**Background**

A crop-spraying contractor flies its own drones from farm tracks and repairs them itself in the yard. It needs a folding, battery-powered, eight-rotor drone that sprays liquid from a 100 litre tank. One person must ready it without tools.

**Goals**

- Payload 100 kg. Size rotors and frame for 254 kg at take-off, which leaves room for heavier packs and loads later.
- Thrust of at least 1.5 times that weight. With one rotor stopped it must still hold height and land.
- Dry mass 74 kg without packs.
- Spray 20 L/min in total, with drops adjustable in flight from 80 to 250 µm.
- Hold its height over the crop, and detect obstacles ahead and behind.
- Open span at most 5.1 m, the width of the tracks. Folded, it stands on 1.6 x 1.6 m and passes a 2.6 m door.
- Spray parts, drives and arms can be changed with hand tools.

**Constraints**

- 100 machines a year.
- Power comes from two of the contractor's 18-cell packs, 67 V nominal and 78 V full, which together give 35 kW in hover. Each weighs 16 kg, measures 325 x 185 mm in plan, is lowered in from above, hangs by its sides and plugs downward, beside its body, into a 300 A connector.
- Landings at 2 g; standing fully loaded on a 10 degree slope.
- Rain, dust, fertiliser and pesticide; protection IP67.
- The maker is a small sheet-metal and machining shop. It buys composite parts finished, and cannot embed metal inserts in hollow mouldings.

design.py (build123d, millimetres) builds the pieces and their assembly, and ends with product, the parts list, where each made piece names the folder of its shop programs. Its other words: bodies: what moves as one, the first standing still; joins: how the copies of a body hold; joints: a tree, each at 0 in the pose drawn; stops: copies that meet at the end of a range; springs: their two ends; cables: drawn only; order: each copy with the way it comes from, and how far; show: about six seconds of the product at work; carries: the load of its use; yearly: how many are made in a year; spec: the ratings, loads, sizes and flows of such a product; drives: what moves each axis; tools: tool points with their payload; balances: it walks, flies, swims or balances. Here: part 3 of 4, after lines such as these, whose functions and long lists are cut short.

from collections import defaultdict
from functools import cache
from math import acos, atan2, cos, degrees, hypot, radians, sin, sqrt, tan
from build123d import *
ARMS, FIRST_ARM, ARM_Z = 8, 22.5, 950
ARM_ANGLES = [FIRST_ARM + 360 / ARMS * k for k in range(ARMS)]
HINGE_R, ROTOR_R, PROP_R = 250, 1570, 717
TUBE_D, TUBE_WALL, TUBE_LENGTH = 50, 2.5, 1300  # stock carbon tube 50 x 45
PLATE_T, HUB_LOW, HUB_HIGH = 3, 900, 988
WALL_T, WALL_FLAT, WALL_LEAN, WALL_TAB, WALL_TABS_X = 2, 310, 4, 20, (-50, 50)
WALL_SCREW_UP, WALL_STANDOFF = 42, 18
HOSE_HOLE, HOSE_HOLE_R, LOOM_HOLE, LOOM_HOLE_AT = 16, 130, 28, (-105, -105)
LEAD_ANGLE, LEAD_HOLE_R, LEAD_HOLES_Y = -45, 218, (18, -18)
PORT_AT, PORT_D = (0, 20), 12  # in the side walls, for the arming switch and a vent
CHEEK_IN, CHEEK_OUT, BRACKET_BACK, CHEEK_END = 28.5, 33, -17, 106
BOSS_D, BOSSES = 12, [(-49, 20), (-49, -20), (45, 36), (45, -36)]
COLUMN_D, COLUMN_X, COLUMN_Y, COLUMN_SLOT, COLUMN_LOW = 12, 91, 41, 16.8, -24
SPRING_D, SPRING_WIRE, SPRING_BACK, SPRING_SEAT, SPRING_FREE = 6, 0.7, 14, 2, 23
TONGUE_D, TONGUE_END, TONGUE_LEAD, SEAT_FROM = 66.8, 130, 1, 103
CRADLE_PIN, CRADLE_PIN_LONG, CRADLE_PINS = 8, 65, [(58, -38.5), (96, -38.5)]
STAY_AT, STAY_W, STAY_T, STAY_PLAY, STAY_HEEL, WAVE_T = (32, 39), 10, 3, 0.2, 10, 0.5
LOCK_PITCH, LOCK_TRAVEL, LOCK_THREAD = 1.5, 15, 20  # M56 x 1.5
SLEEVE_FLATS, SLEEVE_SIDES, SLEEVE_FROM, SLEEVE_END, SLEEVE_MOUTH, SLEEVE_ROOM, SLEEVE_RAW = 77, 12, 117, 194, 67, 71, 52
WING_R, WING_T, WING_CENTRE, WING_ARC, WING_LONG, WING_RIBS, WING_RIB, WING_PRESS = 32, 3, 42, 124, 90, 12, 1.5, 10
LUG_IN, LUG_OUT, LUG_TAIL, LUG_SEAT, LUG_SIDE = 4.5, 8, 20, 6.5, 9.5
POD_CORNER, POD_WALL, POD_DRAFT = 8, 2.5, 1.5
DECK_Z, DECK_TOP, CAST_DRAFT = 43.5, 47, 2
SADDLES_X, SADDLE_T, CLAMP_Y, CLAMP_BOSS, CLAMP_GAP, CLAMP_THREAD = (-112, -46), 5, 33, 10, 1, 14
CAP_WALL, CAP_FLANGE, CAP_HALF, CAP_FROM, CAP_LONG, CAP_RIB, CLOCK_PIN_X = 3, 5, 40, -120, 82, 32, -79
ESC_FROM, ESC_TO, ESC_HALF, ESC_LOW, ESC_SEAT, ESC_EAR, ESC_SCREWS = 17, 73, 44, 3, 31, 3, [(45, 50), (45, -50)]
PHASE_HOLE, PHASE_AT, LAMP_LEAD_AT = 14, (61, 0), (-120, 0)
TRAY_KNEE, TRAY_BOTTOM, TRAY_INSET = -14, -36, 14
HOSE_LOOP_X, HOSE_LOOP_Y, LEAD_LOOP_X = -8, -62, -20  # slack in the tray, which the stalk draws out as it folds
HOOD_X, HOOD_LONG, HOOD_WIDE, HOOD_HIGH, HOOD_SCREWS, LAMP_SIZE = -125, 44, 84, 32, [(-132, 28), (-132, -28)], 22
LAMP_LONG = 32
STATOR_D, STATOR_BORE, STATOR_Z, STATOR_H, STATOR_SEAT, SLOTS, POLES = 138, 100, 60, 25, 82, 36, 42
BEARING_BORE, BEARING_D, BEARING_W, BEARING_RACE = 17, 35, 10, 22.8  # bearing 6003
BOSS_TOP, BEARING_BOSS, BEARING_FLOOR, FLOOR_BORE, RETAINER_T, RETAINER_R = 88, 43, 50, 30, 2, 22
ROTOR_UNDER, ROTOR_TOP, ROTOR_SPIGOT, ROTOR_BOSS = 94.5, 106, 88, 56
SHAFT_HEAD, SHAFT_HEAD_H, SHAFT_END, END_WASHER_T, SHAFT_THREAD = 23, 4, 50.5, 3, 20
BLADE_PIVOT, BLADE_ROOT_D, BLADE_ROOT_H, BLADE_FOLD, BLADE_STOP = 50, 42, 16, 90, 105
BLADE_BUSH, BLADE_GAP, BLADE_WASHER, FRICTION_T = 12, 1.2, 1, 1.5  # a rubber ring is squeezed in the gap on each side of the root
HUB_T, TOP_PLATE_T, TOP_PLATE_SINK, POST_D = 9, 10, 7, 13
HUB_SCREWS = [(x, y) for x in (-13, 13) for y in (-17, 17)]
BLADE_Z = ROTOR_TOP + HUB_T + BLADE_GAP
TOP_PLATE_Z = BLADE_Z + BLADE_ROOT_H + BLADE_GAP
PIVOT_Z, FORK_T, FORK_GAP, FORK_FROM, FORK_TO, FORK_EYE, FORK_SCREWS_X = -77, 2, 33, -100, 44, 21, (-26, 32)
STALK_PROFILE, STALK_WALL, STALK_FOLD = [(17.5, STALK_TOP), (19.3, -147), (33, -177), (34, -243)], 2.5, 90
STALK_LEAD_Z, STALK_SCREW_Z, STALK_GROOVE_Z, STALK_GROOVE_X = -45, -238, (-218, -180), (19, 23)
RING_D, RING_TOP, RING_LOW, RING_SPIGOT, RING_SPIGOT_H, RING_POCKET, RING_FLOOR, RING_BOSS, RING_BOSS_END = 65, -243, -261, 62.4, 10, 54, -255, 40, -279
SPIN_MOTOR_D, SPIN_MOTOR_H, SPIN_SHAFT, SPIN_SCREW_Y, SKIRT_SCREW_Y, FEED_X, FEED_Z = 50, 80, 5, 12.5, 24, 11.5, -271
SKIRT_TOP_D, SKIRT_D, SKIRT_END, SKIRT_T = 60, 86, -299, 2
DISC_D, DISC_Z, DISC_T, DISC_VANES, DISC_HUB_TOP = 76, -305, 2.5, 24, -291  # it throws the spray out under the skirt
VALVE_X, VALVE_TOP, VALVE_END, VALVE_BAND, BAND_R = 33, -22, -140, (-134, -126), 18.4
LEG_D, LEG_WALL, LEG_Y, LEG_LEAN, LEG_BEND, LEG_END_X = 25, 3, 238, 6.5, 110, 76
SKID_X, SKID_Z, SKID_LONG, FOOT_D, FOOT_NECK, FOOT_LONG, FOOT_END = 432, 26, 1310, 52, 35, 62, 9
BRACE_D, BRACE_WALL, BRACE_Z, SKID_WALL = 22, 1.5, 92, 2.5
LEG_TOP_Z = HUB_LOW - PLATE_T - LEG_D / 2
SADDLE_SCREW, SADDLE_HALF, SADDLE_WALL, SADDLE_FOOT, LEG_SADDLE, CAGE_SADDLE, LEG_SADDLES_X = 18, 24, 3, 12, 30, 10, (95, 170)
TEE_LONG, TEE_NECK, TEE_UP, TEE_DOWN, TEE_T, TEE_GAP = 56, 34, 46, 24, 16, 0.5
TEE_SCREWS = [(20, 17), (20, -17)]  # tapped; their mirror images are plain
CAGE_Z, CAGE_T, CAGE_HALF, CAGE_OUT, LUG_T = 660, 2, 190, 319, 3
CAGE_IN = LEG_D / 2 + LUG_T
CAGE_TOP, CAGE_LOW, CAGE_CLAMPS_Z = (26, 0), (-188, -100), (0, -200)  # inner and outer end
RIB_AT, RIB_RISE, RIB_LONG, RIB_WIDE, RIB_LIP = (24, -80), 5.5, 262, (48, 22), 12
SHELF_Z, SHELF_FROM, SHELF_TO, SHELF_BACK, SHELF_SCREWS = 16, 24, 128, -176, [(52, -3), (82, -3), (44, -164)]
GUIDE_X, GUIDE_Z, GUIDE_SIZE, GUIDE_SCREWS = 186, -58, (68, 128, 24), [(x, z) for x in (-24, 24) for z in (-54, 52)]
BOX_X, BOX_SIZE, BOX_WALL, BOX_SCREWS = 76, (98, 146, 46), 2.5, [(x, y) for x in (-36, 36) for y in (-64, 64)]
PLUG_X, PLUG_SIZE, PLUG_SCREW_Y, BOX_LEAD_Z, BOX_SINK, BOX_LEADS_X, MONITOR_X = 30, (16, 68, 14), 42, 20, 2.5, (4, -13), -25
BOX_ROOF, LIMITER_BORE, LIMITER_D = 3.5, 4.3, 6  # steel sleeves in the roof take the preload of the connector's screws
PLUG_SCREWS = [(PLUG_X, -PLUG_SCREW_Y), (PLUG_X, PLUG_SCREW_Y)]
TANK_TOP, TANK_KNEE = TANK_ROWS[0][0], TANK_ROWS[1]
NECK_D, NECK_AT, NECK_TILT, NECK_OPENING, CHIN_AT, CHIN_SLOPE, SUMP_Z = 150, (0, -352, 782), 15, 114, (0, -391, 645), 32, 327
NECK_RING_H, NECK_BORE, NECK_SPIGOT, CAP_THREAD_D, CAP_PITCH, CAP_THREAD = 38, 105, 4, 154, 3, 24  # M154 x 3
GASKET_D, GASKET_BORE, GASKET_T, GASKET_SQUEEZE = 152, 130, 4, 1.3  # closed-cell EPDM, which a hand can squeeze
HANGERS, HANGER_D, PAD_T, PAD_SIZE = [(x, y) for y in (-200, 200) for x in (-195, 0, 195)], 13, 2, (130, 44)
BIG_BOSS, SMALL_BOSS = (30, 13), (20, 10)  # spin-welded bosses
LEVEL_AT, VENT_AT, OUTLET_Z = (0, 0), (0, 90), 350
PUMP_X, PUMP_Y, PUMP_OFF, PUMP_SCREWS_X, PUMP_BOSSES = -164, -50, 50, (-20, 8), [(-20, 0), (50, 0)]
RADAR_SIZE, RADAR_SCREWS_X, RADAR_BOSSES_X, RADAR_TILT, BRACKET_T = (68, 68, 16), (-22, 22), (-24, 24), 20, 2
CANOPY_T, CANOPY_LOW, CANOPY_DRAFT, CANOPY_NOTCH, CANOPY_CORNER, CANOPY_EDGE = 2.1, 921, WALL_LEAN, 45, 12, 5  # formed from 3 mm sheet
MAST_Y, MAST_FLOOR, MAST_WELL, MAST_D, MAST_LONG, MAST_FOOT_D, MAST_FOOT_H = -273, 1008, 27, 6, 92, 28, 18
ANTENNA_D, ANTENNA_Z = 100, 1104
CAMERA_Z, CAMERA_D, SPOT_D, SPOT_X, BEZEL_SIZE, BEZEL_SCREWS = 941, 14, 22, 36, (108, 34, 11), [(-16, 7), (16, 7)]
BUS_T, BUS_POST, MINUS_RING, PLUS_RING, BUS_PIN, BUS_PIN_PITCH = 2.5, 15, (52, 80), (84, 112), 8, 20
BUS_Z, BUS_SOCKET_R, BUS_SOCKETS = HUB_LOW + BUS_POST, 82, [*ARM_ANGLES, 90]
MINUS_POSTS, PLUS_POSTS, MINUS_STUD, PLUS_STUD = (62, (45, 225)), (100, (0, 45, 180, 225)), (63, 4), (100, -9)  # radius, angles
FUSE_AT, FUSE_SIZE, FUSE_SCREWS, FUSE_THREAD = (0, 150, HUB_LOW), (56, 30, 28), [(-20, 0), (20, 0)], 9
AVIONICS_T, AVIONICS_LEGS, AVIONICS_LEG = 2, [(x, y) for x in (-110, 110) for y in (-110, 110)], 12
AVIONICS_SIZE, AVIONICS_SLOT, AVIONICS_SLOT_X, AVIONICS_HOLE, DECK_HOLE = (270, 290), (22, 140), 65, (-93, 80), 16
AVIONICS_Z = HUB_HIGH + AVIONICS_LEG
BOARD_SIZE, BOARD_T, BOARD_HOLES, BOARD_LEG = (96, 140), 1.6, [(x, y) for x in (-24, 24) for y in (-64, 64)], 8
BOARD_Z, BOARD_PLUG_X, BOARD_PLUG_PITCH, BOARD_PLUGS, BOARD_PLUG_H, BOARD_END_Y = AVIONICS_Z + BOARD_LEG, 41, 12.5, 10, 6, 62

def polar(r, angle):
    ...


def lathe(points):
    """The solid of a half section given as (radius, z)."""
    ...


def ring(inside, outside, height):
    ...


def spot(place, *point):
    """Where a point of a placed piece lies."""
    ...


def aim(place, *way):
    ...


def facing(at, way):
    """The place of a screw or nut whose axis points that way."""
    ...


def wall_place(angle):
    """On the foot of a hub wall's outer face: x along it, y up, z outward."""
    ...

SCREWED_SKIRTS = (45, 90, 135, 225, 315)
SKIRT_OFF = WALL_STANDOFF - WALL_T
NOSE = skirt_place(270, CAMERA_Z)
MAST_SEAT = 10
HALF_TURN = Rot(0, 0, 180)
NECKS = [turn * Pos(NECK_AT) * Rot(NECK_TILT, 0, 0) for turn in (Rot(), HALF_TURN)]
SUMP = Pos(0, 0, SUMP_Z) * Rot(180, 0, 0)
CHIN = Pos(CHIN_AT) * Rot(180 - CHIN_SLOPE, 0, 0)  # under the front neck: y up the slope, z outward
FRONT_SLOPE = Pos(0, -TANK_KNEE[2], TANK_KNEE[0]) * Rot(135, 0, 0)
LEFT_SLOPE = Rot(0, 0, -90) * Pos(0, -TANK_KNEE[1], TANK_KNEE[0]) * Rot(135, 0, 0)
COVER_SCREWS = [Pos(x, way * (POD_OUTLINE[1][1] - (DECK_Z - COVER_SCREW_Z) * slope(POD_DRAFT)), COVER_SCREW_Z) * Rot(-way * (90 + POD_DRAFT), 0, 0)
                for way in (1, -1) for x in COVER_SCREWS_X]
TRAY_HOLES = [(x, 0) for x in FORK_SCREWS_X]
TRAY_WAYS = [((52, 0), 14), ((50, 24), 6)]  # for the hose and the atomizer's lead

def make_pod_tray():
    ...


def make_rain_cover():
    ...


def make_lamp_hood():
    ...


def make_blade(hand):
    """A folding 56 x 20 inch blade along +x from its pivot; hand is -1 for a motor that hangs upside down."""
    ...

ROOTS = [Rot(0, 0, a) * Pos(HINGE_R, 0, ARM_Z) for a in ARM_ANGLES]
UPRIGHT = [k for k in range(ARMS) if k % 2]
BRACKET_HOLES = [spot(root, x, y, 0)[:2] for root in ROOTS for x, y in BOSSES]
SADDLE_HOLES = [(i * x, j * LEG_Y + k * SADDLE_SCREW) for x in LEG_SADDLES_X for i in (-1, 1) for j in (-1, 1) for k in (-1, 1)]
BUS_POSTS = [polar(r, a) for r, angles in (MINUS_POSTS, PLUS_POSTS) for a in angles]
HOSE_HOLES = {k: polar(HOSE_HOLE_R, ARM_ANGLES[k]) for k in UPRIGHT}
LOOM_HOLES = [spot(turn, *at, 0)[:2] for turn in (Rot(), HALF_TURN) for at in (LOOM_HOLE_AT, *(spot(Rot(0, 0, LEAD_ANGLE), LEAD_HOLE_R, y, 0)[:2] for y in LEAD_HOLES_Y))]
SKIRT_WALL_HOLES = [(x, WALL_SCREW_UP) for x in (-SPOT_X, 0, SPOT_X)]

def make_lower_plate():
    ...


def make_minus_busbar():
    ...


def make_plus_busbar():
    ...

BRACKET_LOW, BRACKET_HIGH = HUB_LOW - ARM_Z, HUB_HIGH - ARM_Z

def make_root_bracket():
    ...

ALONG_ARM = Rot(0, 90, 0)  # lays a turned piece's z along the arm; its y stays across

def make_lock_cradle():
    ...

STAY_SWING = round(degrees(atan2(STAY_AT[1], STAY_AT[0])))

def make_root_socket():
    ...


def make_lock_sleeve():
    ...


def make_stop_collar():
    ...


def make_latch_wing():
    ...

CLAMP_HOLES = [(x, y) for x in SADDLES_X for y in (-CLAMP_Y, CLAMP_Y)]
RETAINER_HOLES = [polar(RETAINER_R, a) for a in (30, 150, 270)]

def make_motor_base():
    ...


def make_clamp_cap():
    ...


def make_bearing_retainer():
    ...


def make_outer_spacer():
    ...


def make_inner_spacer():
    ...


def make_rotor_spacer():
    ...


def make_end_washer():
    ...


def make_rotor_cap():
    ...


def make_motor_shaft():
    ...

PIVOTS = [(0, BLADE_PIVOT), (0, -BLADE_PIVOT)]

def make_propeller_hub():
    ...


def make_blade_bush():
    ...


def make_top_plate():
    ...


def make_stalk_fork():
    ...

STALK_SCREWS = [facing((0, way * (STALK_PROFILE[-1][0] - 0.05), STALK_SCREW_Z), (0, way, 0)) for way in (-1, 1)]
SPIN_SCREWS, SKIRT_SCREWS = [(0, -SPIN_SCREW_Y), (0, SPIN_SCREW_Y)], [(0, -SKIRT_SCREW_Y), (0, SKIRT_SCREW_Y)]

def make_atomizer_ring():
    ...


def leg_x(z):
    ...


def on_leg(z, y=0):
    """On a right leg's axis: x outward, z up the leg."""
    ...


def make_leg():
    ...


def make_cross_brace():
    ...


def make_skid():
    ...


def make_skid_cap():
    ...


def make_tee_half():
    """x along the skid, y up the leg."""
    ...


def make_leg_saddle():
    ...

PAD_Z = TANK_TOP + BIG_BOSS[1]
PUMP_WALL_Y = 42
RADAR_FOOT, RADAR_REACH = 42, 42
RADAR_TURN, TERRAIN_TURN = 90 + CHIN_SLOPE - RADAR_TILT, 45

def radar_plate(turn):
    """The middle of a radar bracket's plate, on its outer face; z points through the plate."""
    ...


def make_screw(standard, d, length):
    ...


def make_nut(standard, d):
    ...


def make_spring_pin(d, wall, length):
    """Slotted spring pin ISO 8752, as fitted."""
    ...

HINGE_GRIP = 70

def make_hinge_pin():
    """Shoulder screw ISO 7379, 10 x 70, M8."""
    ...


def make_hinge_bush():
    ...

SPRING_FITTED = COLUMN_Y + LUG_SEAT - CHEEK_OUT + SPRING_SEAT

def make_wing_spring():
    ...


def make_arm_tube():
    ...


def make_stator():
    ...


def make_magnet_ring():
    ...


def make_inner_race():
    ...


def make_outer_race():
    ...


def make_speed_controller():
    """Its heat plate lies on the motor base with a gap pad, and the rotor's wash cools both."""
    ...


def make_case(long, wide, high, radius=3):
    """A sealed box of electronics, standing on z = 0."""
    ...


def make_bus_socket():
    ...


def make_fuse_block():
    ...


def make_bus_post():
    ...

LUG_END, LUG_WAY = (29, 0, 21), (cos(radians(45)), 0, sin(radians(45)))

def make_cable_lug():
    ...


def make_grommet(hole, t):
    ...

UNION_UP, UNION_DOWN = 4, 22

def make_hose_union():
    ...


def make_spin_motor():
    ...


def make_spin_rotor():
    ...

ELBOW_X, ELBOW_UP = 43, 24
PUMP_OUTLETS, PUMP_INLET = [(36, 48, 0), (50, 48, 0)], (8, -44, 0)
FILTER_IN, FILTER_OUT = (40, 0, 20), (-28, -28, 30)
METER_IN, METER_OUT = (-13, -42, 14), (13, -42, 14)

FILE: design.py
def make_spot_lamp():
    r, front = SPOT_D / 2, BEZEL_SIZE[2]
    return lathe([(0, 0), (r, 0), (r, front), (r - 2, front), (r - 5, front - 2), (0, front - 1)])


def make_antenna():
    r = ANTENNA_D / 2 - 2.1
    return lathe([(0, 0), (r - 0.5, 0), (r, 0.5), (r, 8), (r - 4, 11), (r - 22, 14), (0, 15)])


# ---------------------------------------------------------------- where each copy sits, in the order of assembly
places, bodies, joins, joints, stops, springs, drives, cables = defaultdict(list), defaultdict(list, frame=[]), [], [], [], [], [], []
SCREWS = {"Cap screw": "ISO4762", "Button screw": "ISO7380", "Tapping screw": "TAPPING"}
FLIP, HOME = Rot(180, 0, 0), Location()


def put(steps, piece, spots, way=(0, 0, 1), travel=40, body="frame"):
    """Places copies of a piece, each coming from its own direction way, and gives their names."""
    names, last = [], None
    for place in spots:
        places[piece].append(place)
        names.append(f"{piece}-{len(places[piece])}")
        bodies[body].append(names[-1])
        side = [round(v, 5) for v in aim(place, *way)]
        if side == last:
            steps[-1]["put"].append(names[-1])
        else:
            steps.append({"put": [names[-1]], "from": side, "travel": travel})
        last = side
    return names


def one(steps, piece, place, way=(0, 0, 1), travel=40, body="frame"):
    return put(steps, piece, [place], way, travel, body)[0]


def together(steps):
    """The last two pieces are one bought unit."""
    steps[-2]["put"] += steps.pop()["put"]


def screws(steps, kind, spots, body="frame"):
    return put(steps, kind, spots, travel=float(kind.split("x")[-1]) + 1, body=body)


def group(steps, name, inner, way, travel):
    steps += [{"group": name, "steps": inner}, {"put": ["@" + name], "from": way, "travel": travel}]


def join(how, base, *copies):
    joins.extend([copy, base, how] for copy in copies)


def hinge(name, on, place, way=(0, 0, 1), **more):
    joints.append({"name": name, "type": "hinge", "on": on, "moves": name, "at": spot(place, 0, 0, 0), "axis": aim(place, *way), **more})


def flat(place, spots, z, turn=HOME):
    return [place * Pos(x, y, z) * turn for x, y in spots]


def fit_landing_gear(steps):
    legs, under = [], HUB_LOW - PLATE_T
    for y in (-LEG_Y, LEG_Y):
        frame = []
        brace = one(frame, "Cross brace", Pos(0, y, BRACE_Z))
        pair = put(frame, "Leg", [Pos(0, y, 0) * turn for turn in (HOME, HALF_TURN)], (1, 0, 0), 20)
        join("weld", brace, *pair)  # TIG all round, left as welded: under 90 MPa at the seam with 254 kg on a slope of 10 degrees
        group(steps, f"leg frame {len(legs) // 2 + 1}", frame, (0, 0, -1), 30)
        for leg, side in zip(pair, (1, -1)):
            join("clamp", leg, *put(steps, "Leg saddle", [Pos(side * x, y, LEG_TOP_Z) * Rot(90, 90, 0) for x in LEG_SADDLES_X], (0, -1, 0), 35))
        legs += pair
    screws(steps, "Cap screw M5x16", flat(HOME, SADDLE_HOLES, HUB_LOW))
    for turn, pair in ((HOME, legs[0::2]), (HALF_TURN, legs[1::2][::-1])):
        skid = one(steps, "Skid", turn * Pos(SKID_X, SKID_LONG / 2, SKID_Z) * Rot(90, 0, 0), (0, -1, 0), 10)
        for leg, y in zip(pair, (-LEG_Y, LEG_Y)):
            halves = [turn * on_leg(SKID_Z, y) * Rot(0, 0, a) * Rot(90, 0, 0) for a in (90, -90)]
            for half in put(steps, "Tee half", halves, travel=20):
                join("clamp", half, leg, skid)
            screws(steps, "Cap screw M5x30", [half * Pos(-x, y, TEE_T) for half in halves for x, y in TEE_SCREWS])
        join("press", skid, *put(steps, "Skid cap", [turn * Pos(SKID_X, 0, SKID_Z) * Rot(a, 0, 0) * Pos(0, 0, SKID_LONG / 2) for a in (90, -90)], travel=60))
    return legs


CAGES = [turn * on_leg(CAGE_Z) for turn in (HOME, HALF_TURN)]
BOXES = [cage * Pos(BOX_X, 0, SHELF_Z) for cage in CAGES]


def fit_cage(steps, n, legs):
    cage, box, inner, top = CAGES[n], BOXES[n], [], []
    hoop = one(inner, "Cage hoop", cage)
    for piece, way in (("Right rib", 1), ("Left rib", -1)):
        join("weld", hoop, one(inner, piece, cage * Pos(RIB_AT[0], way * CAGE_HALF, RIB_AT[1]) * Rot(0, -RIB_RISE, 0), (0, way, 0)))  # TIG stitches
    one(inner, "Cage shelf", cage, (-1, 0, 0), 130)
    for way in (1, -1):
        outside, inside = (lambda spots, y, w=w: [cage * facing((x, way * y, z), (0, w * way, 0)) for x, z in spots] for w in (1, -1))
        screws(inner, "Button screw M4x12", outside(SHELF_SCREWS, CAGE_HALF))
        put(inner, "Lock nut M4", inside(SHELF_SCREWS, CAGE_HALF - 2 * CAGE_T), travel=10)
        one(inner, "Pack guide", cage * Location(Plane((GUIDE_X, way * (CAGE_HALF - CAGE_T), GUIDE_Z), x_dir=(way, 0, 0), z_dir=(0, -way, 0))))
        screws(inner, "Tapping screw 4.2x16", outside([(GUIDE_X + way * x, GUIDE_Z + z) for x, z in GUIDE_SCREWS], CAGE_HALF))
    one(top, "Socket box", box)
    one(top, "Pack connector", box * Pos(PLUG_X, 0, BOX_SIZE[2]), (0, 0, -1), 65)
    put(top, "Connector sleeve", flat(box, PLUG_SCREWS, BOX_SIZE[2] - BOX_ROOF), travel=6)
    screws(top, "Button screw M4x10", flat(box, PLUG_SCREWS, BOX_SIZE[2]))
    group(inner, f"socket box {n + 1}", top, aim(box, 0, 0, 1), 30)
    screws(inner, "Cap screw M4x55", flat(box, BOX_SCREWS, BOX_SIZE[2] - BOX_SINK))
    put(inner, "Lock nut M4", flat(box, BOX_SCREWS, -CAGE_T, FLIP), travel=10)
    group(steps, f"cage {n + 1}", inner, aim(cage, 1, 0, 0), 30)
    for y, z in [(y, z) for y in (-LEG_Y, LEG_Y) for z in CAGE_CLAMPS_Z]:  # each lug slides in sideways between leg and cage, its long end away from the cage, its round corner outward
        up, out = (1 if z == 0 else -1), (1 if y > 0 else -1)
        one(steps, "Cage lug", cage * Location(Plane((LEG_D / 2 + LUG_T * (up != out), y, z), x_dir=(0, out, 0), z_dir=(up * out, 0, 0))), (1, 0, 0), 70)
        join("clamp", legs[(y > 0) != bool(n)], one(steps, "Cage saddle", cage * Pos(0, y, z) * Rot(0, 0, -90), (0, -1, 0), 26))
        screws(steps, "Button screw M5x16", [cage * facing((CAGE_IN + CAGE_T, y + way * SADDLE_SCREW, z), (1, 0, 0)) for way in (-1, 1)])


PODS = [root * Pos(ROTOR_R - HINGE_R, 0, 0) * (HOME if k in UPRIGHT else FLIP) for k, root in enumerate(ROOTS)]
PIVOT_PLACES = {k: PODS[k] * Pos(0, 0, PIVOT_Z) for k in UPRIGHT}


def fit_drive(steps, k):
    """Motor, lamp and speed controller on their base; gives the base's name."""
    pod, arm, rotor, bell = PODS[k], f"arm {k + 1}", f"rotor {k + 1}", []
    base = one(steps, "Motor base", pod, body=arm)
    races = []
    for z in (BEARING_FLOOR, BOSS_TOP - BEARING_W):
        if races:
            one(steps, "Outer spacer", pod * Pos(0, 0, BEARING_FLOOR + BEARING_W), body=arm)
            one(steps, "Inner spacer", pod * Pos(0, 0, BEARING_FLOOR + BEARING_W), body=rotor)
        join("press", base, one(steps, "Bearing outer ring", pod * Pos(0, 0, z), body=arm))  # a seat 35 M7, with retaining compound
        races.append(one(steps, "Bearing inner ring", pod * Pos(0, 0, z), body=rotor))
        together(steps)
    one(steps, "Bearing retainer", pod * Pos(0, 0, BOSS_TOP), body=arm)
    screws(steps, "Button screw M3x8", flat(pod, RETAINER_HOLES, BOSS_TOP + RETAINER_T), arm)
    stator = one(steps, "Stator", pod, body=arm)
    join("press", base, stator)
    one(steps, "Rotor spacer", pod * Pos(0, 0, BOSS_TOP), body=rotor)
    cap = one(bell, "Rotor cap", pod, body=rotor)
    shaft = one(bell, "Motor shaft", pod, travel=60, body=rotor)
    magnets = one(bell, "Magnet ring", pod, (0, 0, -1), body=rotor)
    join("press", shaft, cap, *races)
    join("glue", cap, magnets)
    group(steps, f"bell {k + 1}", bell, aim(pod, 0, 0, 1), 50)
    one(steps, "End washer", pod * Pos(0, 0, BEARING_FLOOR - END_WASHER_T), (0, 0, -1), 12, rotor)
    screws(steps, "Cap screw M8x20", [pod * Pos(0, 0, BEARING_FLOOR - END_WASHER_T) * FLIP], rotor)
    join("glue", base, one(steps, "Arm lamp", pod * Pos(HOOD_X - HOOD_LONG / 2 + LAMP_LONG / 2 - 1.5, 0, DECK_TOP), body=arm))
    one(steps, "Lamp hood", pod * Pos(HOOD_X, 0, DECK_TOP), body=arm)
    put(steps, "Hood screw", flat(pod, HOOD_SCREWS, DECK_Z, FLIP), travel=17, body=arm)
    one(steps, "Speed controller", pod, (0, 0, -1), body=arm)
    screws(steps, "Cap screw M4x10", flat(pod, ESC_SCREWS, ESC_SEAT - ESC_EAR, FLIP), arm)
    hinge(rotor, arm, pod * Pos(0, 0, STATOR_Z))
    drives.append({"joint": rotor, "by": [stator, magnets], "rated": 19, "peak": 34, "speed": 2600 * 6})
    return base

def fit_propeller(steps, k):
    pod, rotor, floor = PODS[k], f"rotor {k + 1}", BLADE_Z - BLADE_GAP

    def washers(z):
        put(steps, "Blade washer", flat(pod, PIVOTS, z), body=rotor)
        return put(steps, "Friction ring", flat(pod, PIVOTS, z + (BLADE_GAP - FRICTION_T) / 2), body=rotor)

    one(steps, "Propeller hub", pod * Pos(0, 0, ROTOR_TOP), body=rotor)
    put(steps, "Blade bush", flat(pod, PIVOTS, floor), body=rotor)
    washers(floor)
    blades = [one(steps, "Upper blade" if k in UPRIGHT else "Lower blade", pod * Pos(*at, BLADE_Z) * Rot(0, 0, a), body=f"blade {k + 1}{side}") for at, a, side in zip(PIVOTS, (90, -90), "ab")]
    rings = washers(BLADE_Z + BLADE_ROOT_H)
    one(steps, "Top plate", pod * Pos(0, 0, TOP_PLATE_Z), body=rotor)
    seat = TOP_PLATE_Z + TOP_PLATE_T - TOP_PLATE_SINK
    screws(steps, "Black screw M6x40", flat(pod, HUB_SCREWS, seat), rotor)
    put(steps, "Blade bolt", flat(pod, PIVOTS, seat), travel=31, body=rotor)
    for at, side, blade, rubber in zip(PIVOTS, "ab", blades, rings):
        hinge(f"blade {k + 1}{side}", rotor, pod * Pos(*at, BLADE_Z), range=[-BLADE_STOP, BLADE_STOP], holds_by=[rubber, blade])


def fit_atomizer(steps, k, fork):
    pivot, n, inner, head = PIVOT_PLACES[k], UPRIGHT.index(k) + 1, [], []
    arm, stalk, disc = f"arm {k + 1}", f"stalk {n}", f"disc {n}"
    one(head, "Atomizer ring", pivot, body=stalk)
    motor = one(head, "Atomizer motor", pivot, travel=50, body=stalk)
    shaft = one(head, "Atomizer motor rotor", pivot, travel=50, body=disc)
    together(head)
    screws(head, "Cap screw M3x30", flat(pivot, SPIN_SCREWS, RING_BOSS_END, FLIP), stalk)
    one(head, "Atomizer skirt", pivot, (0, 0, -1), 45, stalk)
    screws(head, "Button screw M3x6", flat(pivot, SKIRT_SCREWS, RING_LOW - SKIRT_T, FLIP), stalk)  # they end short of the motor
    one(head, "Feed elbow", pivot * Pos(RING_BOSS / 2, 0, FEED_Z) * ALONG_ARM, travel=25, body=stalk)
    one(head, "Spray disc", pivot, (0, 0, -1), 20, disc)
    screws(head, "Button screw M3x8", [pivot * Pos(0, 0, DISC_Z) * FLIP], disc)
    tube = one(inner, "Stalk", pivot, body=stalk)
    group(inner, f"atomizer head {n}", head, aim(pivot, 0, 0, -1), 75)
    screws(inner, "Black screw M3x6", [pivot * place for place in STALK_SCREWS], stalk)
    join("snap", tube, one(inner, "Check valve", pivot, (1, 0, 0), 30, stalk))
    group(steps, f"atomizer {n}", inner, aim(pivot, 0, 0, -1), 65)
    side = FORK_GAP / 2 + FORK_T
    screws(steps, "Black screw M6x45", [pivot * facing((0, -side, 0), (0, -1, 0))], arm)
    one(steps, "Stalk knob", pivot * Pos(0, side, 0) * Rot(-90, 0, 0), travel=12, body=arm)
    hinge(stalk, arm, pivot, (0, 1, 0), range=[0, STALK_FOLD], holds_by=[fork, tube])
    stops.append({"joint": stalk, "at": 0, "between": [tube, fork]})
    hinge(disc, stalk, pivot * Pos(0, 0, DISC_Z))
    # The motor holds top speed up to 5 L/min; for coarse drops the disc slows to 4000 rpm.
    drives.append({"joint": disc, "by": [motor, shaft], "rated": 0.19, "peak": 0.45, "speed": 15000 * 6})


def wing_sides(k):
    """Next to the nose a wing would hide the camera."""
    return [way for way in (1, -1) if abs(ARM_ANGLES[k] + way * FIRST_ARM - 270) > 1]


def fit_arm(steps, k):
    root, pod, arm, lock = ROOTS[k], PODS[k], f"arm {k + 1}", f"sleeve {k + 1}"
    whole, cheeks, beam, drive, cover, wings = [], [], [], [], [], {}
    cradle = one(whole, "Lock cradle", root)  # on a block between its legs, which backs them while the pins are pressed
    bracket = one(cheeks, "Root bracket", root)
    join("press", bracket, *put(cheeks, "Hinge bush", [root * facing((0, way * CHEEK_IN, 0), (0, -way, 0)) for way in (1, -1)], travel=8))
    group(whole, f"bracket {k + 1}", cheeks, aim(root, -1, 0, 0), 60)
    for pin in put(whole, "Cradle pin", [root * facing((x, -CRADLE_PIN_LONG / 2, z), (0, 1, 0)) for x, z in CRADLE_PINS], travel=72):
        join("press", pin, bracket, cradle)
    for way in (1, -1):
        if way in wing_sides(k):
            wing, name = root * Pos(COLUMN_X, way * COLUMN_Y, 0) * (HOME if way > 0 else FLIP), f"wing {k + 1}{'ab'[way < 0]}"
            seat = wing * facing((-SPRING_BACK, LUG_SEAT - SPRING_FITTED, 0), (0, 1, 0))
            springs.append({"copy": one(whole, "Wing spring", seat, travel=20), "from": ["frame", spot(seat, 0, 0, 0)], "to": [name, spot(seat, 0, 0, SPRING_FITTED)]})
            paddle = one(whole, "Latch wing", wing, (0, 1, 0), 25, name)
            hinge(name, "frame", wing, range=[0, WING_PRESS])
            stops.extend({"joint": name, "at": at, "between": [paddle, bracket]} for at in (0, WING_PRESS))
            wings[name] = WING_PRESS
    screws(whole, "Cap screw M5x60", flat(root, [(COLUMN_X, -COLUMN_Y), (COLUMN_X, COLUMN_Y)], BRACKET_HIGH))

    tube = one(beam, "Arm tube", root * (HOME if k in UPRIGHT else FLIP), body=arm)
    socket = one(beam, "Root socket", root * ALONG_ARM, (0, 0, -1), 190, arm)
    sleeve = one(beam, "Lock sleeve", root * (HOME if 1 in wing_sides(k) else FLIP) * ALONG_ARM, travel=TUBE_LENGTH - SLEEVE_FROM, body=lock)
    collar = one(beam, "Stop collar", root * ALONG_ARM, travel=TUBE_LENGTH - SLEEVE_FROM, body=arm)
    join("glue", tube, socket, collar)
    base = fit_drive(drive, k)
    group(beam, f"drive {k + 1}", drive, aim(pod, 0, 0, 1), 40)
    cap = one(beam, "Clamp cap", pod, (0, 0, -1), body=arm)
    join("clamp", tube, base, cap)
    screws(beam, "Cap screw M5x16", flat(pod, CLAMP_HOLES, -CLAMP_GAP - CAP_FLANGE, FLIP), arm)
    join("press", cap, one(beam, "Clocking pin", pod * Pos(CLOCK_PIN_X, 0, 1 - CAP_RIB), (0, 0, -1), 10, arm))
    if k in UPRIGHT:
        one(cover, "Pod tray", pod, body=arm)
        fork = one(cover, "Stalk fork", PIVOT_PLACES[k], (0, 0, -1), body=arm)
        screws(cover, "Button screw M4x12", flat(pod, TRAY_HOLES, TRAY_BOTTOM - FORK_T, FLIP), arm)
        put(cover, "Lock nut M4", flat(pod, TRAY_HOLES, TRAY_BOTTOM + POD_WALL), travel=10, body=arm)
        group(beam, f"tray {k + 1}", cover, aim(pod, 0, 0, -1), 85)
    else:
        one(beam, "Rain cover", pod, (0, 0, -1), 85, arm)
    screws(beam, "Black screw M4x10", [pod * place for place in COVER_SCREWS], arm)
    if k in UPRIGHT:
        fit_atomizer(beam, k, fork)
    fit_propeller(beam, k)

    group(whole, f"beam {k + 1}", beam, aim(root, 1, 0, 0), 160)
    put(whole, "Washer M10", [root * facing((0, way * CHEEK_OUT, 0), (0, way, 0)) for way in (1, -1)], travel=16)
    one(whole, "Hinge pin", root * facing((0, -HINGE_GRIP / 2, 0), (0, -1, 0)), travel=85)
    one(whole, "Lock nut M8", root * facing((0, HINGE_GRIP / 2, 0), (0, 1, 0)), travel=14)
    group(steps, f"arm unit {k + 1}", whole, (0, 0, 1), 100)
    joints.append({"name": lock, "type": "screw", "on": arm, "moves": lock, "at": spot(root, TONGUE_END, 0, 0), "axis": aim(root, 1, 0, 0),
                   "pitch": LOCK_PITCH, "range": [0, LOCK_TURNS], "after": wings})  # the wings are pressed in turn, for the first turns only
    hinge(arm, "frame", root, (0, -1, 0), range=[0, 90], holds_by=[sleeve, cradle],  # open; folded, its stay holds it
          after={**wings, lock: LOCK_TURNS, f"blade {k + 1}a": BLADE_FOLD, f"blade {k + 1}b": -BLADE_FOLD})
    stops.extend([{"joint": lock, "at": 0, "between": [sleeve, cradle]}, {"joint": lock, "at": LOCK_TURNS, "between": [sleeve, collar]},
                  {"joint": arm, "at": 0, "between": [socket, cradle]}, {"joint": arm, "at": 90, "between": [socket, "Upper plate-1"]}])


LOCK_TURNS = LOCK_TRAVEL / LOCK_PITCH * 360
ENDS = (HOME, HALF_TURN)  # the rear of the tank is the front, turned round
PUMP_FEET = [end * FRONT_SLOPE * Pos(PUMP_X, PUMP_Y, SMALL_BOSS[1]) for end in ENDS]
PUMPS = [foot * Pos(0, 0, PUMP_OFF - SMALL_BOSS[1]) for foot in PUMP_FEET]
FILTERS = [end * FRONT_SLOPE * Pos(-38, -185, SMALL_BOSS[1]) for end in ENDS]
METERS = [end * LEFT_SLOPE * Pos(120, -55, SMALL_BOSS[1]) for end in ENDS]
OUTLETS = [end * facing((0, -NECK_D / 2, OUTLET_Z), (0, -1, 0)) for end in ENDS]
RADAR_FEET = [*(end * CHIN * Pos(0, -RADAR_FOOT + 2, SMALL_BOSS[1]) for end in ENDS), HALF_TURN * FRONT_SLOPE * Pos(140, -75, SMALL_BOSS[1])]
RADARS = [*(foot * radar_plate(RADAR_TURN) * Rot(0, 180, 0) for foot in RADAR_FEET[:2]), RADAR_FEET[2] * radar_plate(TERRAIN_TURN) * Pos(0, 0, BRACKET_T)]


def fit_tank(steps):
    inner = []
    tank = one(inner, "Tank", HOME)
    necks = [*NECKS, SUMP]
    small = [foot * Pos(x, y, -SMALL_BOSS[1]) for feet, spots in ((PUMP_FEET, PUMP_BOSSES), (RADAR_FEET, [(x, 0) for x in RADAR_BOSSES_X]), (FILTERS + METERS, [(0, 0)])) for foot in feet for x, y in spots]
    for piece, spots in (("Neck ring", necks), ("Tank boss M8", flat(HOME, HANGERS, TANK_TOP)), ("Tank boss M5", small), ("Tank outlet", OUTLETS),
                         ("Tank port", flat(HOME, (LEVEL_AT, VENT_AT), TANK_TOP))):
        join("weld", tank, *put(inner, piece, spots, travel=12))  # spin welds
    one(inner, "Level sensor", Pos(*LEVEL_AT, PAD_Z), travel=425)
    one(inner, "Breather", Pos(*VENT_AT, PAD_Z), travel=10)
    for n, neck in enumerate(NECKS, 1):
        join("rests", f"Neck ring-{n}", one(inner, "Strainer", neck, travel=115))
    for n, neck in enumerate(necks, 1):
        lid = []
        join("press", one(lid, "Tank cap", neck), one(lid, "Cap gasket", neck * Pos(0, 0, NECK_RING_H - GASKET_SQUEEZE), (0, 0, -1)))  # held behind the thread
        group(inner, f"lid {n}", lid, aim(neck, 0, 0, 1), 40)
    put(inner, "Filter", FILTERS, travel=12)
    put(inner, "Flow meter", METERS, travel=12)
    for n, (foot, pump) in enumerate(zip(PUMP_FEET, PUMPS), 1):
        one(inner, "Pump bracket", foot)
        screws(inner, "Button screw M5x10", flat(foot, PUMP_BOSSES, BRACKET_T))
        case, rotor = one(inner, "Pump", pump, travel=60), one(inner, "Pump rotor", pump, travel=60, body=f"pump {n}")
        together(inner)
        screws(inner, "Button screw M5x10", [pump * facing((x, PUMP_WALL_Y, 0), (0, 1, 0)) for x in PUMP_SCREWS_X])
        hinge(f"pump {n}", "frame", pump, (1, 0, 0))
        drives.append({"joint": f"pump {n}", "by": [case, rotor], "rated": 0.35, "peak": 0.7, "speed": 4000 * 6})
    for n, (foot, radar) in enumerate(zip(RADAR_FEET, RADARS), 1):
        unit = []
        one(unit, "Radar bracket" if n < 3 else "Terrain bracket", foot)
        one(unit, "Radar", radar)
        screws(unit, "Button screw M4x8", flat(radar, [(x, 0) for x in RADAR_SCREWS_X], -BRACKET_T, FLIP))
        group(inner, f"radar {n}", unit, aim(foot, 0, 0, 1), 20)
        screws(inner, "Button screw M5x10", flat(foot, [(x, 0) for x in RADAR_BOSSES_X], BRACKET_T))
    put(inner, "Tank pad", flat(HOME, [p for p in HANGERS if not p[0]], PAD_Z))
    put(inner, "Hanger washer", flat(HOME, [p for p in HANGERS if p[0]], PAD_Z))
    put(inner, "Tank hanger", flat(HOME, HANGERS, PAD_Z + PAD_T), travel=20)
    steps += [{"group": "tank unit", "steps": inner}, {"put": ["@tank unit"], "path": [[0, 0, -60], [0, -800, 0]]}]
    screws(steps, "Button screw M8x16", flat(HOME, HANGERS, HUB_LOW))


BUS_TOP = BUS_Z + BUS_T
BUS_SOCKET_PLACES = [Rot(0, 0, a) * Pos(BUS_SOCKET_R, 0, BUS_TOP) for a in BUS_SOCKETS]
LUGS = [[end * Rot(0, 0, LEAD_ANGLE + a) * Pos(r, 0, BUS_TOP) * Rot(0, 0, 6) for r, a in (MINUS_STUD, PLUS_STUD)] for end in ENDS]


def fit_busbars(steps):
    inner = []
    bars = put(inner, "Minus busbar", [Pos(0, 0, BUS_Z)]) + put(inner, "Plus busbar", [Pos(0, 0, BUS_Z)])
    for socket in put(inner, "Bus socket", BUS_SOCKET_PLACES):
        join("solder", socket, *bars)
    studs = [lug for pair in LUGS for lug in pair]
    for lug in studs[::-1]:
        one(inner, "Cable lug", lug)
        screws(inner, "Button screw M8x16", [lug * Pos(0, 0, -BUS_T) * FLIP])
        one(inner, "Lock nut M8", lug * Pos(0, 0, 3), travel=12)
    put(steps, "Bus post", flat(HOME, BUS_POSTS, HUB_LOW))
    screws(steps, "Button screw M5x8", flat(HOME, BUS_POSTS, HUB_LOW - PLATE_T, FLIP))
    group(steps, "busbars", inner, (0, 0, 1), 30)
    screws(steps, "Button screw M5x8", flat(HOME, BUS_POSTS, BUS_TOP))
    put(steps, "Hose union", flat(HOME, HOSE_HOLES.values(), HUB_LOW))
    put(steps, "Thin nut M16", flat(HOME, HOSE_HOLES.values(), HUB_LOW - PLATE_T, FLIP), travel=22)
    join("press", "Lower plate-1", *put(steps, "Grommet", flat(HOME, LOOM_HOLES, HUB_LOW), travel=8))  # grommets are buttoned in by their lips
    one(steps, "Fuse block", Pos(FUSE_AT))
    screws(steps, "Button screw M4x10", flat(Pos(FUSE_AT), FUSE_SCREWS, -PLATE_T, FLIP))


def fit_walls(steps):
    for angle in range(0, 360, 45):
        wall, inner = wall_place(angle), []
        if angle % 180 == 0:
            one(inner, "Side wall", wall)
            one(inner, "Vent" if angle else "Arming switch", wall * Pos(PORT_AT), travel=20)
            one(inner, "Thin nut M12", wall * Pos(*PORT_AT, -WALL_T) * FLIP, travel=20)
        else:
            sheet = one(inner, "Skirt wall", wall)
            if angle in SCREWED_SKIRTS:
                join("press", sheet, one(inner, "Standoff M4x18", wall * Pos(0, WALL_SCREW_UP, -WALL_T), (0, 0, -1), 20))
            else:
                join("press", sheet, *put(inner, "Wall grommet", flat(wall, SKIRT_WALL_HOLES, 0), travel=6))
        group(steps, f"wall {angle}", inner, (0, 0, 1), 95)


DECK_FACE = AVIONICS_Z + AVIONICS_T
UNITS = {"Flight controller": ((0, -108), (73, 48, 18)), "Radio": ((106, -20), (50, 80, 20)), "Power module": ((-106, 0), (50, 110, 24))}


def fit_stay(steps, k):
    pivot, name = ROOTS[k] * Pos(*STAY_AT, BRACKET_HIGH + PLATE_T), f"stay {k + 1}"
    stay = one(steps, "Arm stay", pivot, travel=10, body=name)
    washer = one(steps, "Wave washer", pivot * Pos(0, 0, STAY_T), travel=10)
    screws(steps, "Black screw M4x14", [pivot * Pos(0, 0, STAY_T + WAVE_T)])
    one(steps, "Lock nut M4", pivot * Pos(0, 0, -PLATE_T) * FLIP, travel=10)
    hinge(name, "frame", pivot, range=[0, STAY_SWING], holds_by=[washer, stay])
    return stay


def fit_avionics(steps):
    top, deck = [], []
    plate = one(top, "Upper plate", Pos(0, 0, HUB_HIGH))
    join("press", plate, *put(top, "Standoff M4x12", flat(HOME, AVIONICS_LEGS, HUB_HIGH), (0, 0, -1), 14))
    stays = [fit_stay(top, k) for k in range(ARMS)]
    group(steps, "top", top, (0, 0, 1), 20)
    heads = put(steps, "Bracket screw", flat(HOME, BRACKET_HOLES, HUB_HIGH + PLATE_T), travel=15)
    for k, (stay, head) in enumerate(zip(stays, heads[2::len(BOSSES)]), 1):
        stops.extend({"joint": f"stay {k}", "at": at, "between": [stay, other]} for at, other in ((0, "Canopy-1"), (STAY_SWING, head)))
    sheet = one(deck, "Avionics deck", Pos(0, 0, AVIONICS_Z))
    join("press", sheet, *put(deck, "Standoff M3x8", flat(HOME, BOARD_HOLES, AVIONICS_Z), (0, 0, -1), 10))
    join("press", sheet, one(deck, "Deck grommet", Pos(*AVIONICS_HOLE, DECK_FACE), travel=8))
    one(deck, "Hub board", Pos(0, 0, BOARD_Z))
    screws(deck, "Button screw M3x6", flat(HOME, BOARD_HOLES, BOARD_Z + BOARD_T))
    for piece, (at, size) in UNITS.items():
        join("glue", sheet, one(deck, piece, Pos(*at, DECK_FACE)))  # damping foam tape
    group(steps, "avionics", deck, (0, 0, 1), 20)
    screws(steps, "Button screw M4x8", flat(HOME, AVIONICS_LEGS, DECK_FACE))


def fit_canopy(steps):
    inner, foot = [], Pos(0, MAST_Y, MAST_FLOOR)
    one(inner, "Canopy", HOME)
    bezel = one(inner, "Nose bezel", NOSE)
    screws(inner, "Tapping screw 3.5x9.5", flat(NOSE, BEZEL_SCREWS, -CANOPY_T, FLIP))
    join("glue", bezel, one(inner, "Camera", NOSE), *put(inner, "Spot lamp", flat(NOSE, [(-SPOT_X, 0), (SPOT_X, 0)], 0)))
    base = one(inner, "Mast foot", foot)
    one(inner, "Thin nut M12", foot * Pos(0, 0, -CANOPY_T) * FLIP, travel=12)
    mast = one(inner, "Mast", foot * Pos(0, 0, MAST_FOOT_H - MAST_SEAT))
    tray = one(inner, "Antenna tray", Pos(0, MAST_Y, ANTENNA_Z))
    join("glue", mast, base, tray)
    join("glue", tray, one(inner, "Antenna", Pos(0, MAST_Y, ANTENNA_Z + 4)))
    group(steps, "canopy unit", inner, (0, 0, 1), 120)
    screws(steps, "Button screw M4x10", [wall_place(a) * Pos(0, WALL_SCREW_UP, SKIRT_OFF + CANOPY_T) for a in SCREWED_SKIRTS])


order = []
one(order, "Lower plate", Pos(0, 0, HUB_LOW - PLATE_T))
LEGS = fit_landing_gear(order)
fit_busbars(order)
for number in range(ARMS):
    fit_arm(order, number)
put(order, "Bracket screw", flat(HOME, BRACKET_HOLES, HUB_LOW - PLATE_T, FLIP), travel=15)
for number in range(2):
    fit_cage(order, number, LEGS[number::2])
fit_tank(order)
fit_walls(order)
fit_avionics(order)
fit_canopy(order)


# ---------------------------------------------------------------- cables and hoses
BEND = 3.3  # bend radius, in diameters
BATTERY_LEAD, ARM_LEAD, PHASE_LEAD, AUX_LEAD, SIGNAL, THIN_LEAD, MAIN_HOSE, BRANCH_HOSE = 12, 8, 6, 4.5, 3.5, 2.5, 12, 8
RED, SOOT, PALE, WHITE = "#b3261c plastic", "black rubber", "#c9c9c9 plastic", "#f2f2f2 plastic"


def on(place, *points, body="frame"):
    return [(body, Vector(spot(place, *p))) for p in points]


def route(d, finish, corners):
    """A cable along straights from corner to corner, with a round bend at each."""
    ways = [(b - a).normalized() for (_, a), (_, b) in zip(corners, corners[1:])]
    marks = [(*corners[0], ways[0])]
    for (body, at), before, after in zip(corners[1:], ways, ways[1:]):
        lead = BEND * d * tan(radians(before.get_angle(after)) / 2)
        marks += [(body, at - before * lead, before), (body, at + after * lead, after)]
    marks.append((*corners[-1], ways[-1]))
    kept = [marks[0], *(b for a, b in zip(marks, marks[1:-1]) if (b[1] - a[1]).length > 1), marks[-1]]
    cables.append({"d": d, "finish": finish, "through": [[body, [round(v, 2) for v in at], [round(v, 4) for v in way]] for body, at, way in kept]})


PLUG_TOP = BOARD_Z + BOARD_T + BOARD_PLUG_H
PLUG_YS = [(n - (BOARD_PLUGS - 1) / 2) * BOARD_PLUG_PITCH for n in range(BOARD_PLUGS)]
LEFT_PLUGS = ["left lamp", "right lamp", "pump 1", "flow 1", "radar 1", "arm 6", "arm 5", "arm 4", "arm 3", "level"]
RIGHT_PLUGS = ["arming", "radar 3", "pump 2", "flow 2", "radar 2", "arm 2", "arm 1", "arm 8", "arm 7", "radio"]
PLUGS = {name: (-side * BOARD_PLUG_X, side * y) for side, row in ((1, LEFT_PLUGS), (-1, RIGHT_PLUGS)) for name, y in zip(row, PLUG_YS)}
LOOP_Z, ARM_LEVEL, LOOM_LEVEL = PLUG_TOP + 13, HUB_HIGH - 6, HUB_HIGH - 12


def from_board(name, level):
    """Out of a plug on the hub board, and down through the deck."""
    x, y = PLUGS[name]
    slot = AVIONICS_SLOT_X * (1 if x > 0 else -1)
    return on(HOME, (x, y, PLUG_TOP), (x, y, LOOP_Z), (slot, y, LOOP_Z), (slot, y, level))


def wire_arm(k):
    root, pod, arm = ROOTS[k], PODS[k], f"arm {k + 1}"
    up = 1 if k in UPRIGHT else -1
    socket_x, socket_z = BUS_SOCKET_R + 19 - HINGE_R, BUS_TOP + 8.5 - ARM_Z

    def through_tube(y, z, end_z):
        """Under the hinge pin and along the tube."""
        return on(root, (30, y, z), body=arm) + on(pod, (-200, y * up, end_z), body=arm)

    for way, finish in ((1, RED), (-1, SOOT)):  # the humps in the leads and the hose are the slack for folding
        hump = on(root, (socket_x, way * 5, socket_z), (socket_x + 22, way * 5, socket_z), (-116, way * 11, 32), (-74, way * 10, 32), (-57, way * 9, -11))
        route(ARM_LEAD, finish, hump + through_tube(way * 9, -11, 10) + on(pod, (ESC_FROM, way * 9 * up, 10), body=arm))
    route(SIGNAL, SOOT, from_board(arm, ARM_LEVEL) + on(root, (-74, 26, ARM_LEVEL - ARM_Z), (-64, 11, 0), (-30, 0, -8.5)) + through_tube(0, -8.5, 12) + on(pod, (ESC_FROM, 0, 12), body=arm))
    for angle in (60, 180, 300):
        x, y = Vector(PHASE_AT).add(polar(3.5, angle)).X, polar(3.5, angle)[1]
        route(PHASE_LEAD, SOOT, on(pod, (x, y, DECK_Z), (x, y, STATOR_Z - 5), body=arm))
    x, side = LAMP_LEAD_AT[0], CLAMP_Y + 10.5
    route(THIN_LEAD, SOOT, on(pod, (ESC_FROM, 38, 26), (-10, 38, 26), (-30, side, 29), (x, side, 29), (x, 0, 29), (x, 0, DECK_TOP), body=arm))
    if k in UPRIGHT:
        pivot, stalk = PIVOT_PLACES[k], f"stalk {UPRIGHT.index(k) + 1}"
        (hose_at, _), (lead_at, _) = TRAY_WAYS
        x, low = HOSE_HOLE_R - HINGE_R, -18
        route(BRANCH_HOSE, SOOT, on(root, (x, 0, BRACKET_LOW + UNION_UP), (x, 0, 32), (-74, 0, 32), (-58, 0, low)) + through_tube(0, low, low)
              + on(pod, (HOSE_LOOP_X, 0, low), (HOSE_LOOP_X, HOSE_LOOP_Y, low), (hose_at[0], HOSE_LOOP_Y, low), body=arm)
              + on(pod, (*hose_at, low), (*hose_at, TRAY_BOTTOM - 22), body=arm) + on(pivot, (VALVE_X, 0, VALVE_TOP + 12), (VALVE_X, 0, VALVE_TOP), body=stalk))
        route(BRANCH_HOSE, WHITE, on(pivot, (VALVE_X, 0, VALVE_END), (VALVE_X, 0, VALVE_END - 8), (ELBOW_X, 0, VALVE_END - 28), (ELBOW_X, 0, FEED_Z + ELBOW_UP), body=stalk))
        loop = on(pod, (ESC_FROM, lead_at[1], 12), (LEAD_LOOP_X, lead_at[1], 12), (LEAD_LOOP_X, lead_at[1], low), body=arm)
        route(AUX_LEAD, SOOT, loop + on(pod, (*lead_at, low), (*lead_at, TRAY_BOTTOM - 20), body=arm)
              + on(pivot, (22, 22, STALK_LEAD_Z), (0, 0, STALK_LEAD_Z), (0, 0, RING_FLOOR + SPIN_MOTOR_H), body=stalk))


def wire_packs():
    """Along each cage's shelf, up its leg and through the lower plate."""
    face, level, leg = PLUG_X - PLUG_SIZE[0] / 2, HUB_LOW - 48, leg_x(HUB_LOW - 48) - 4
    for n, (end, box, lugs) in enumerate(zip(ENDS, BOXES, LUGS)):
        inlet = end * Rot(0, 0, LEAD_ANGLE) * Pos(LEAD_HOLE_R, 0, 0)

        def climb(x, start, y, hole_y, top):
            return on(box, (face, start, BOX_LEAD_Z), (x, start - face + x, BOX_LEAD_Z), (x, y, BOX_LEAD_Z)) + on(end, (leg, y, level)) + on(inlet, (0, hole_y, level), (0, hole_y, top))

        for lug, x, start, y, hole_y in zip(lugs, BOX_LEADS_X[::-1], (0, -22), (-189, -202), LEAD_HOLES_Y):
            rise = [a + 34 * b for a, b in zip(LUG_END, LUG_WAY)]
            route(BATTERY_LEAD, SOOT, climb(x, start, y, hole_y, spot(lug, *rise)[2]) + on(lug, rise, LUG_END))
        (x, y), (wide, long, high) = UNITS["Power module"]
        slot, y, top = -AVIONICS_SLOT_X - 7, (-38, 38)[n], LOOM_LEVEL + 4
        route(THIN_LEAD, SOOT, climb(MONITOR_X, 22, -180, LEAD_HOLES_Y[0] + 8.5, top) + on(HOME, (slot, y, top), (slot, y, DECK_FACE + 12), (x + wide / 2, y, DECK_FACE + 12)))


def down_the_tank(end, level, dx, dy, x):
    """Through a loom hole, over the tank's top and down its face beside the neck."""
    hx, hy = LOOM_HOLE_AT[0] + dx, LOOM_HOLE_AT[1] + dy
    face = -TANK_KNEE[2] - 6
    return on(end, (hx, hy, level), (hx, hy, TANK_TOP + 7), (x - 42, face + 2, TANK_TOP + 7), (x - 17, face, TANK_KNEE[0] - 4))


def plumb_tank():
    for n, end in enumerate(ENDS):
        pump, meter, strainer, radar = PUMPS[n], METERS[n], FILTERS[n], RADARS[n]
        route(MAIN_HOSE, WHITE, on(OUTLETS[n], (0, 0, 28), (0, 0, 58)) + on(end, (74, -193, 358)) + on(strainer, (112, *FILTER_IN[1:]), FILTER_IN))
        route(MAIN_HOSE, WHITE, on(strainer, FILTER_OUT, (-58, -58, FILTER_OUT[2])) + on(meter, (METER_IN[0], -190, METER_IN[2]), METER_IN))
        route(MAIN_HOSE, WHITE, on(meter, METER_OUT, (METER_OUT[0], -96, METER_OUT[2])) + on(pump, (-46, *PUMP_INLET[1:]), PUMP_INLET))
        for outlet, k in zip(PUMP_OUTLETS, (3 + 4 * n, (5 + 4 * n) % ARMS)):
            x, level = PUMP_X + outlet[0], HUB_LOW - 50
            route(BRANCH_HOSE, WHITE, on(pump, outlet, (outlet[0], outlet[1] + 24, 0)) + on(end, (x + 2, -356, 690), (x - 14, -330, 822), (x - 36, -225, level))
                  + on(HOME, (*HOSE_HOLES[k], level), (*HOSE_HOLES[k], HUB_LOW - UNION_DOWN)))
        fuse_x, fuse_top = FUSE_AT[0] + (-20, 20)[n], FUSE_AT[2] + FUSE_SIZE[2]
        feed = on(HOME, (fuse_x, FUSE_AT[1], fuse_top), (fuse_x, FUSE_AT[1], LOOM_LEVEL - 6), *([(-20, -40, LOOM_LEVEL - 6)] if n == 0 else []))
        route(AUX_LEAD, PALE, feed + down_the_tank(end, LOOM_LEVEL - 6, -5, -3, -97) + on(pump, (62, 46, 0), (86, 5, 35), (49, 5, 35)))
        route(SIGNAL, PALE, from_board(f"pump {n + 1}", LOOM_LEVEL) + down_the_tank(end, LOOM_LEVEL, 0, -6, -92) + on(pump, (68, 46, 0), (92, -5, 35), (49, -5, 35)))
        route(SIGNAL, PALE, from_board(f"flow {n + 1}", LOOM_LEVEL - 18) + down_the_tank(end, LOOM_LEVEL - 18, 4, -2, -88)
              + on(end, (-88, -235, 518), (-150, -165, 440)) + on(meter, (46, -110, -2), (46, 0, 10), (23, 0, 10)))
        route(SIGNAL, PALE, from_board(f"radar {n + 1}", LOOM_LEVEL - 22) + down_the_tank(end, LOOM_LEVEL - 22, 6, 3, -84)
              + on(end, (-60, -335, 548)) + on(radar, (16, 66, 8), (16, 46, 8)))
    route(SIGNAL, PALE, from_board("radar 3", LOOM_LEVEL - 26) + down_the_tank(HALF_TURN, LOOM_LEVEL - 26, -1, 5, -80)
          + on(HALF_TURN, (-80, -300, 575), (0, -290, 560), (70, -330, 548)) + on(RADARS[2], (-60, 68, 8), (16, 68, 8), (16, 46, 8)))
    x, y = LOOM_HOLE_AT[0] - 1, LOOM_HOLE_AT[1] + 5
    route(SIGNAL, PALE, from_board("level", LOOM_LEVEL - 26) + on(HOME, (x, y, LOOM_LEVEL - 26), (x, y, PAD_Z + 30), (*LEVEL_AT, PAD_Z + 30), (*LEVEL_AT, PAD_Z + 14)))

def wire_avionics():
    (fx, fy), (f_wide, f_long, f_high) = UNITS["Flight controller"]
    (rx, ry), (r_wide, r_long, r_high) = UNITS["Radio"]
    (px, py), (p_wide, p_long, p_high) = UNITS["Power module"]
    middle, top = DECK_FACE + 10, LOOP_Z + 14
    up = spot(NOSE.inverse() * wall_place(270), 0, WALL_SCREW_UP, 0)[1]
    for way, finish in ((1, RED), (-1, SOOT)):
        route(AUX_LEAD, finish, on(HOME, (way * 5, BUS_SOCKET_R + 19, BUS_TOP + 6), (way * 5, FUSE_AT[1] - FUSE_SIZE[1] / 2, BUS_TOP + 6)))
    route(AUX_LEAD, SOOT, on(HOME, (*FUSE_AT[:2], FUSE_AT[2] + FUSE_SIZE[2]), (*FUSE_AT[:2], LOOM_LEVEL), (*AVIONICS_HOLE, LOOM_LEVEL),
                             (*AVIONICS_HOLE, middle + 6), (AVIONICS_HOLE[0], py + p_long / 2, middle + 6)))
    route(AUX_LEAD, SOOT, on(HOME, (px + 10, 20, DECK_FACE + p_high), (px + 10, 20, top + 3), (0, BOARD_END_Y, top + 3), (0, BOARD_END_Y, PLUG_TOP + 5)))
    route(AUX_LEAD, SOOT, on(HOME, (0, -BOARD_END_Y, PLUG_TOP), (0, -BOARD_END_Y, top), (fx, fy + 10, top), (fx, fy + 10, DECK_FACE + f_high)))
    route(SIGNAL, SOOT, on(HOME, (*PLUGS["radio"], PLUG_TOP), (*PLUGS["radio"], top - 4), (rx - 12, ry - 30, top - 4), (rx - 12, ry - 30, DECK_FACE + r_high)))
    route(SIGNAL, SOOT, on(HOME, (fx + f_wide / 2, fy + 12, middle), (rx - 14, fy + 12, middle), (rx - 14, ry - r_long / 2, middle)))
    route(SIGNAL, SOOT, on(HOME, (fx - f_wide / 2, fy + 12, middle), (px + 14, fy + 12, middle), (px + 14, py - p_long / 2, middle)))
    route(THIN_LEAD, SOOT, on(HOME, (fx, fy - f_long / 2, middle), (0, -195, middle), (0, -235, HUB_HIGH - 6), (0, MAST_Y, HUB_HIGH - 6), (0, MAST_Y, ANTENNA_Z + 4)))
    for name, way in (("left lamp", -1), ("right lamp", 1)):
        route(THIN_LEAD, SOOT, from_board(name, LOOM_LEVEL - 4 * way) + on(NOSE, (way * SPOT_X, 12, -150), (way * SPOT_X, up, -40), (way * SPOT_X, up, 0)))
    route(THIN_LEAD, SOOT, on(HOME, (rx + 4, ry - r_long / 2, middle + 5), (rx + 4, -80, middle + 5), (60, -160, middle + 5), (12, -200, middle - 4), (12, -215, LOOM_LEVEL - 12))
          + on(NOSE, (0, up, -60), (0, up, -5)))
    route(SIGNAL, SOOT, from_board("arming", LOOM_LEVEL - 12) + on(HOME, (170, 0, LOOM_LEVEL - 12)) + on(wall_place(0), (*PORT_AT, -50), (*PORT_AT, -18)))


for number in range(ARMS):
    wire_arm(number)
wire_packs()
plumb_tank()
wire_avionics()


def copies(piece, shape):
    return [place * shape for place in places[piece]]


if __name__ == "__main__":
    assembly = Compound(children=[
        *copies("Lower plate", make_lower_plate()),  # Lower plate
        *copies("Cross brace", make_cross_brace()),  # Cross brace
        *copies("Leg", make_leg()),  # Leg
        *copies("Leg saddle", make_leg_saddle()),  # Leg saddle
        *copies("Skid", make_skid()),  # Skid
        *copies("Tee half", make_tee_half()),  # Tee half
        *copies("Skid cap", make_skid_cap()),  # Skid cap
        *copies("Minus busbar", make_minus_busbar()),  # Minus busbar
        *copies("Plus busbar", make_plus_busbar()),  # Plus busbar
        *copies("Bus socket", make_bus_socket()),  # Bus socket
        *copies("Cable lug", make_cable_lug()),  # Cable lug
        *copies("Bus post", make_bus_post()),  # Bus post
        *copies("Hose union", make_hose_union()),  # Hose union
        *copies("Thin nut M16", make_nut("ISO4035", 16)),  # Thin nut M16
        *copies("Grommet", make_grommet(LOOM_HOLE, PLATE_T)),  # Grommet
        *copies("Fuse block", make_fuse_block()),  # Fuse block
        *copies("Root bracket", make_root_bracket()),  # Root bracket
        *copies("Hinge bush", make_hinge_bush()),  # Hinge bush
        *copies("Lock cradle", make_lock_cradle()),  # Lock cradle
        *copies("Cradle pin", make_spring_pin(CRADLE_PIN, 1.5, CRADLE_PIN_LONG)),  # Cradle pin
        *copies("Wing spring", make_wing_spring()),  # Wing spring
        *copies("Latch wing", make_latch_wing()),  # Latch wing
        *copies("Arm tube", make_arm_tube()),  # Arm tube
        *copies("Root socket", make_root_socket()),  # Root socket
        *copies("Lock sleeve", make_lock_sleeve()),  # Lock sleeve
        *copies("Stop collar", make_stop_collar()),  # Stop collar
        *copies("Motor base", make_motor_base()),  # Motor base
        *copies("Bearing outer ring", make_outer_race()),  # Bearing outer ring
        *copies("Bearing inner ring", make_inner_race()),  # Bearing inner ring
        *copies("Outer spacer", make_outer_spacer()),  # Outer spacer
        *copies("Inner spacer", make_inner_spacer()),  # Inner spacer
        *copies("Bearing retainer", make_bearing_retainer()),  # Bearing retainer
        *copies("Stator", make_stator()),  # Stator
        *copies("Rotor spacer", make_rotor_spacer()),  # Rotor spacer
        *copies("Rotor cap", make_rotor_cap()),  # Rotor cap
        *copies("Motor shaft", make_motor_shaft()),  # Motor shaft
        *copies("Magnet ring", make_magnet_ring()),  # Magnet ring
        *copies("End washer", make_end_washer()),  # End washer
        *copies("Arm lamp", make_case(LAMP_LONG, LAMP_SIZE, LAMP_SIZE, 2)),  # Arm lamp
        *copies("Lamp hood", make_lamp_hood()),  # Lamp hood
        *copies("Hood screw", make_screw("TAPPING", 4.2, 16)),  # Hood screw
        *copies("Speed controller", make_speed_controller()),  # Speed controller
        *copies("Clamp cap", make_clamp_cap()),  # Clamp cap
        *copies("Clocking pin", make_spring_pin(5, 1, 8)),  # Clocking pin
        *copies("Rain cover", make_rain_cover()),  # Rain cover
        *copies("Black screw M4x10", make_screw("ISO7380", 4, 10)),  # Black screw M4x10
        *copies("Propeller hub", make_propeller_hub()),  # Propeller hub
        *copies("Blade bush", make_blade_bush()),  # Blade bush
        *copies("Blade washer", ring(20, 36, BLADE_WASHER)),  # Blade washer
        *copies("Friction ring", ring(BLADE_BUSH, 18, FRICTION_T)),  # Friction ring
        *copies("Lower blade", make_blade(-1)),  # Lower blade
        *copies("Top plate", make_top_plate()),  # Top plate
        *copies("Black screw M6x40", make_screw("ISO4762", 6, 40)),  # Black screw M6x40
        *copies("Blade bolt", make_screw("ISO4762", 8, 30)),  # Blade bolt
        *copies("Washer M10", ring(10.5, 20, 2)),  # Washer M10
        *copies("Hinge pin", make_hinge_pin()),  # Hinge pin
        *copies("Pod tray", make_pod_tray()),  # Pod tray
        *copies("Stalk fork", make_stalk_fork()),  # Stalk fork
        *copies("Atomizer ring", make_atomizer_ring()),  # Atomizer ring
        *copies("Atomizer motor", make_spin_motor()),  # Atomizer motor
        *copies("Atomizer motor rotor", make_spin_rotor()),  # Atomizer motor rotor
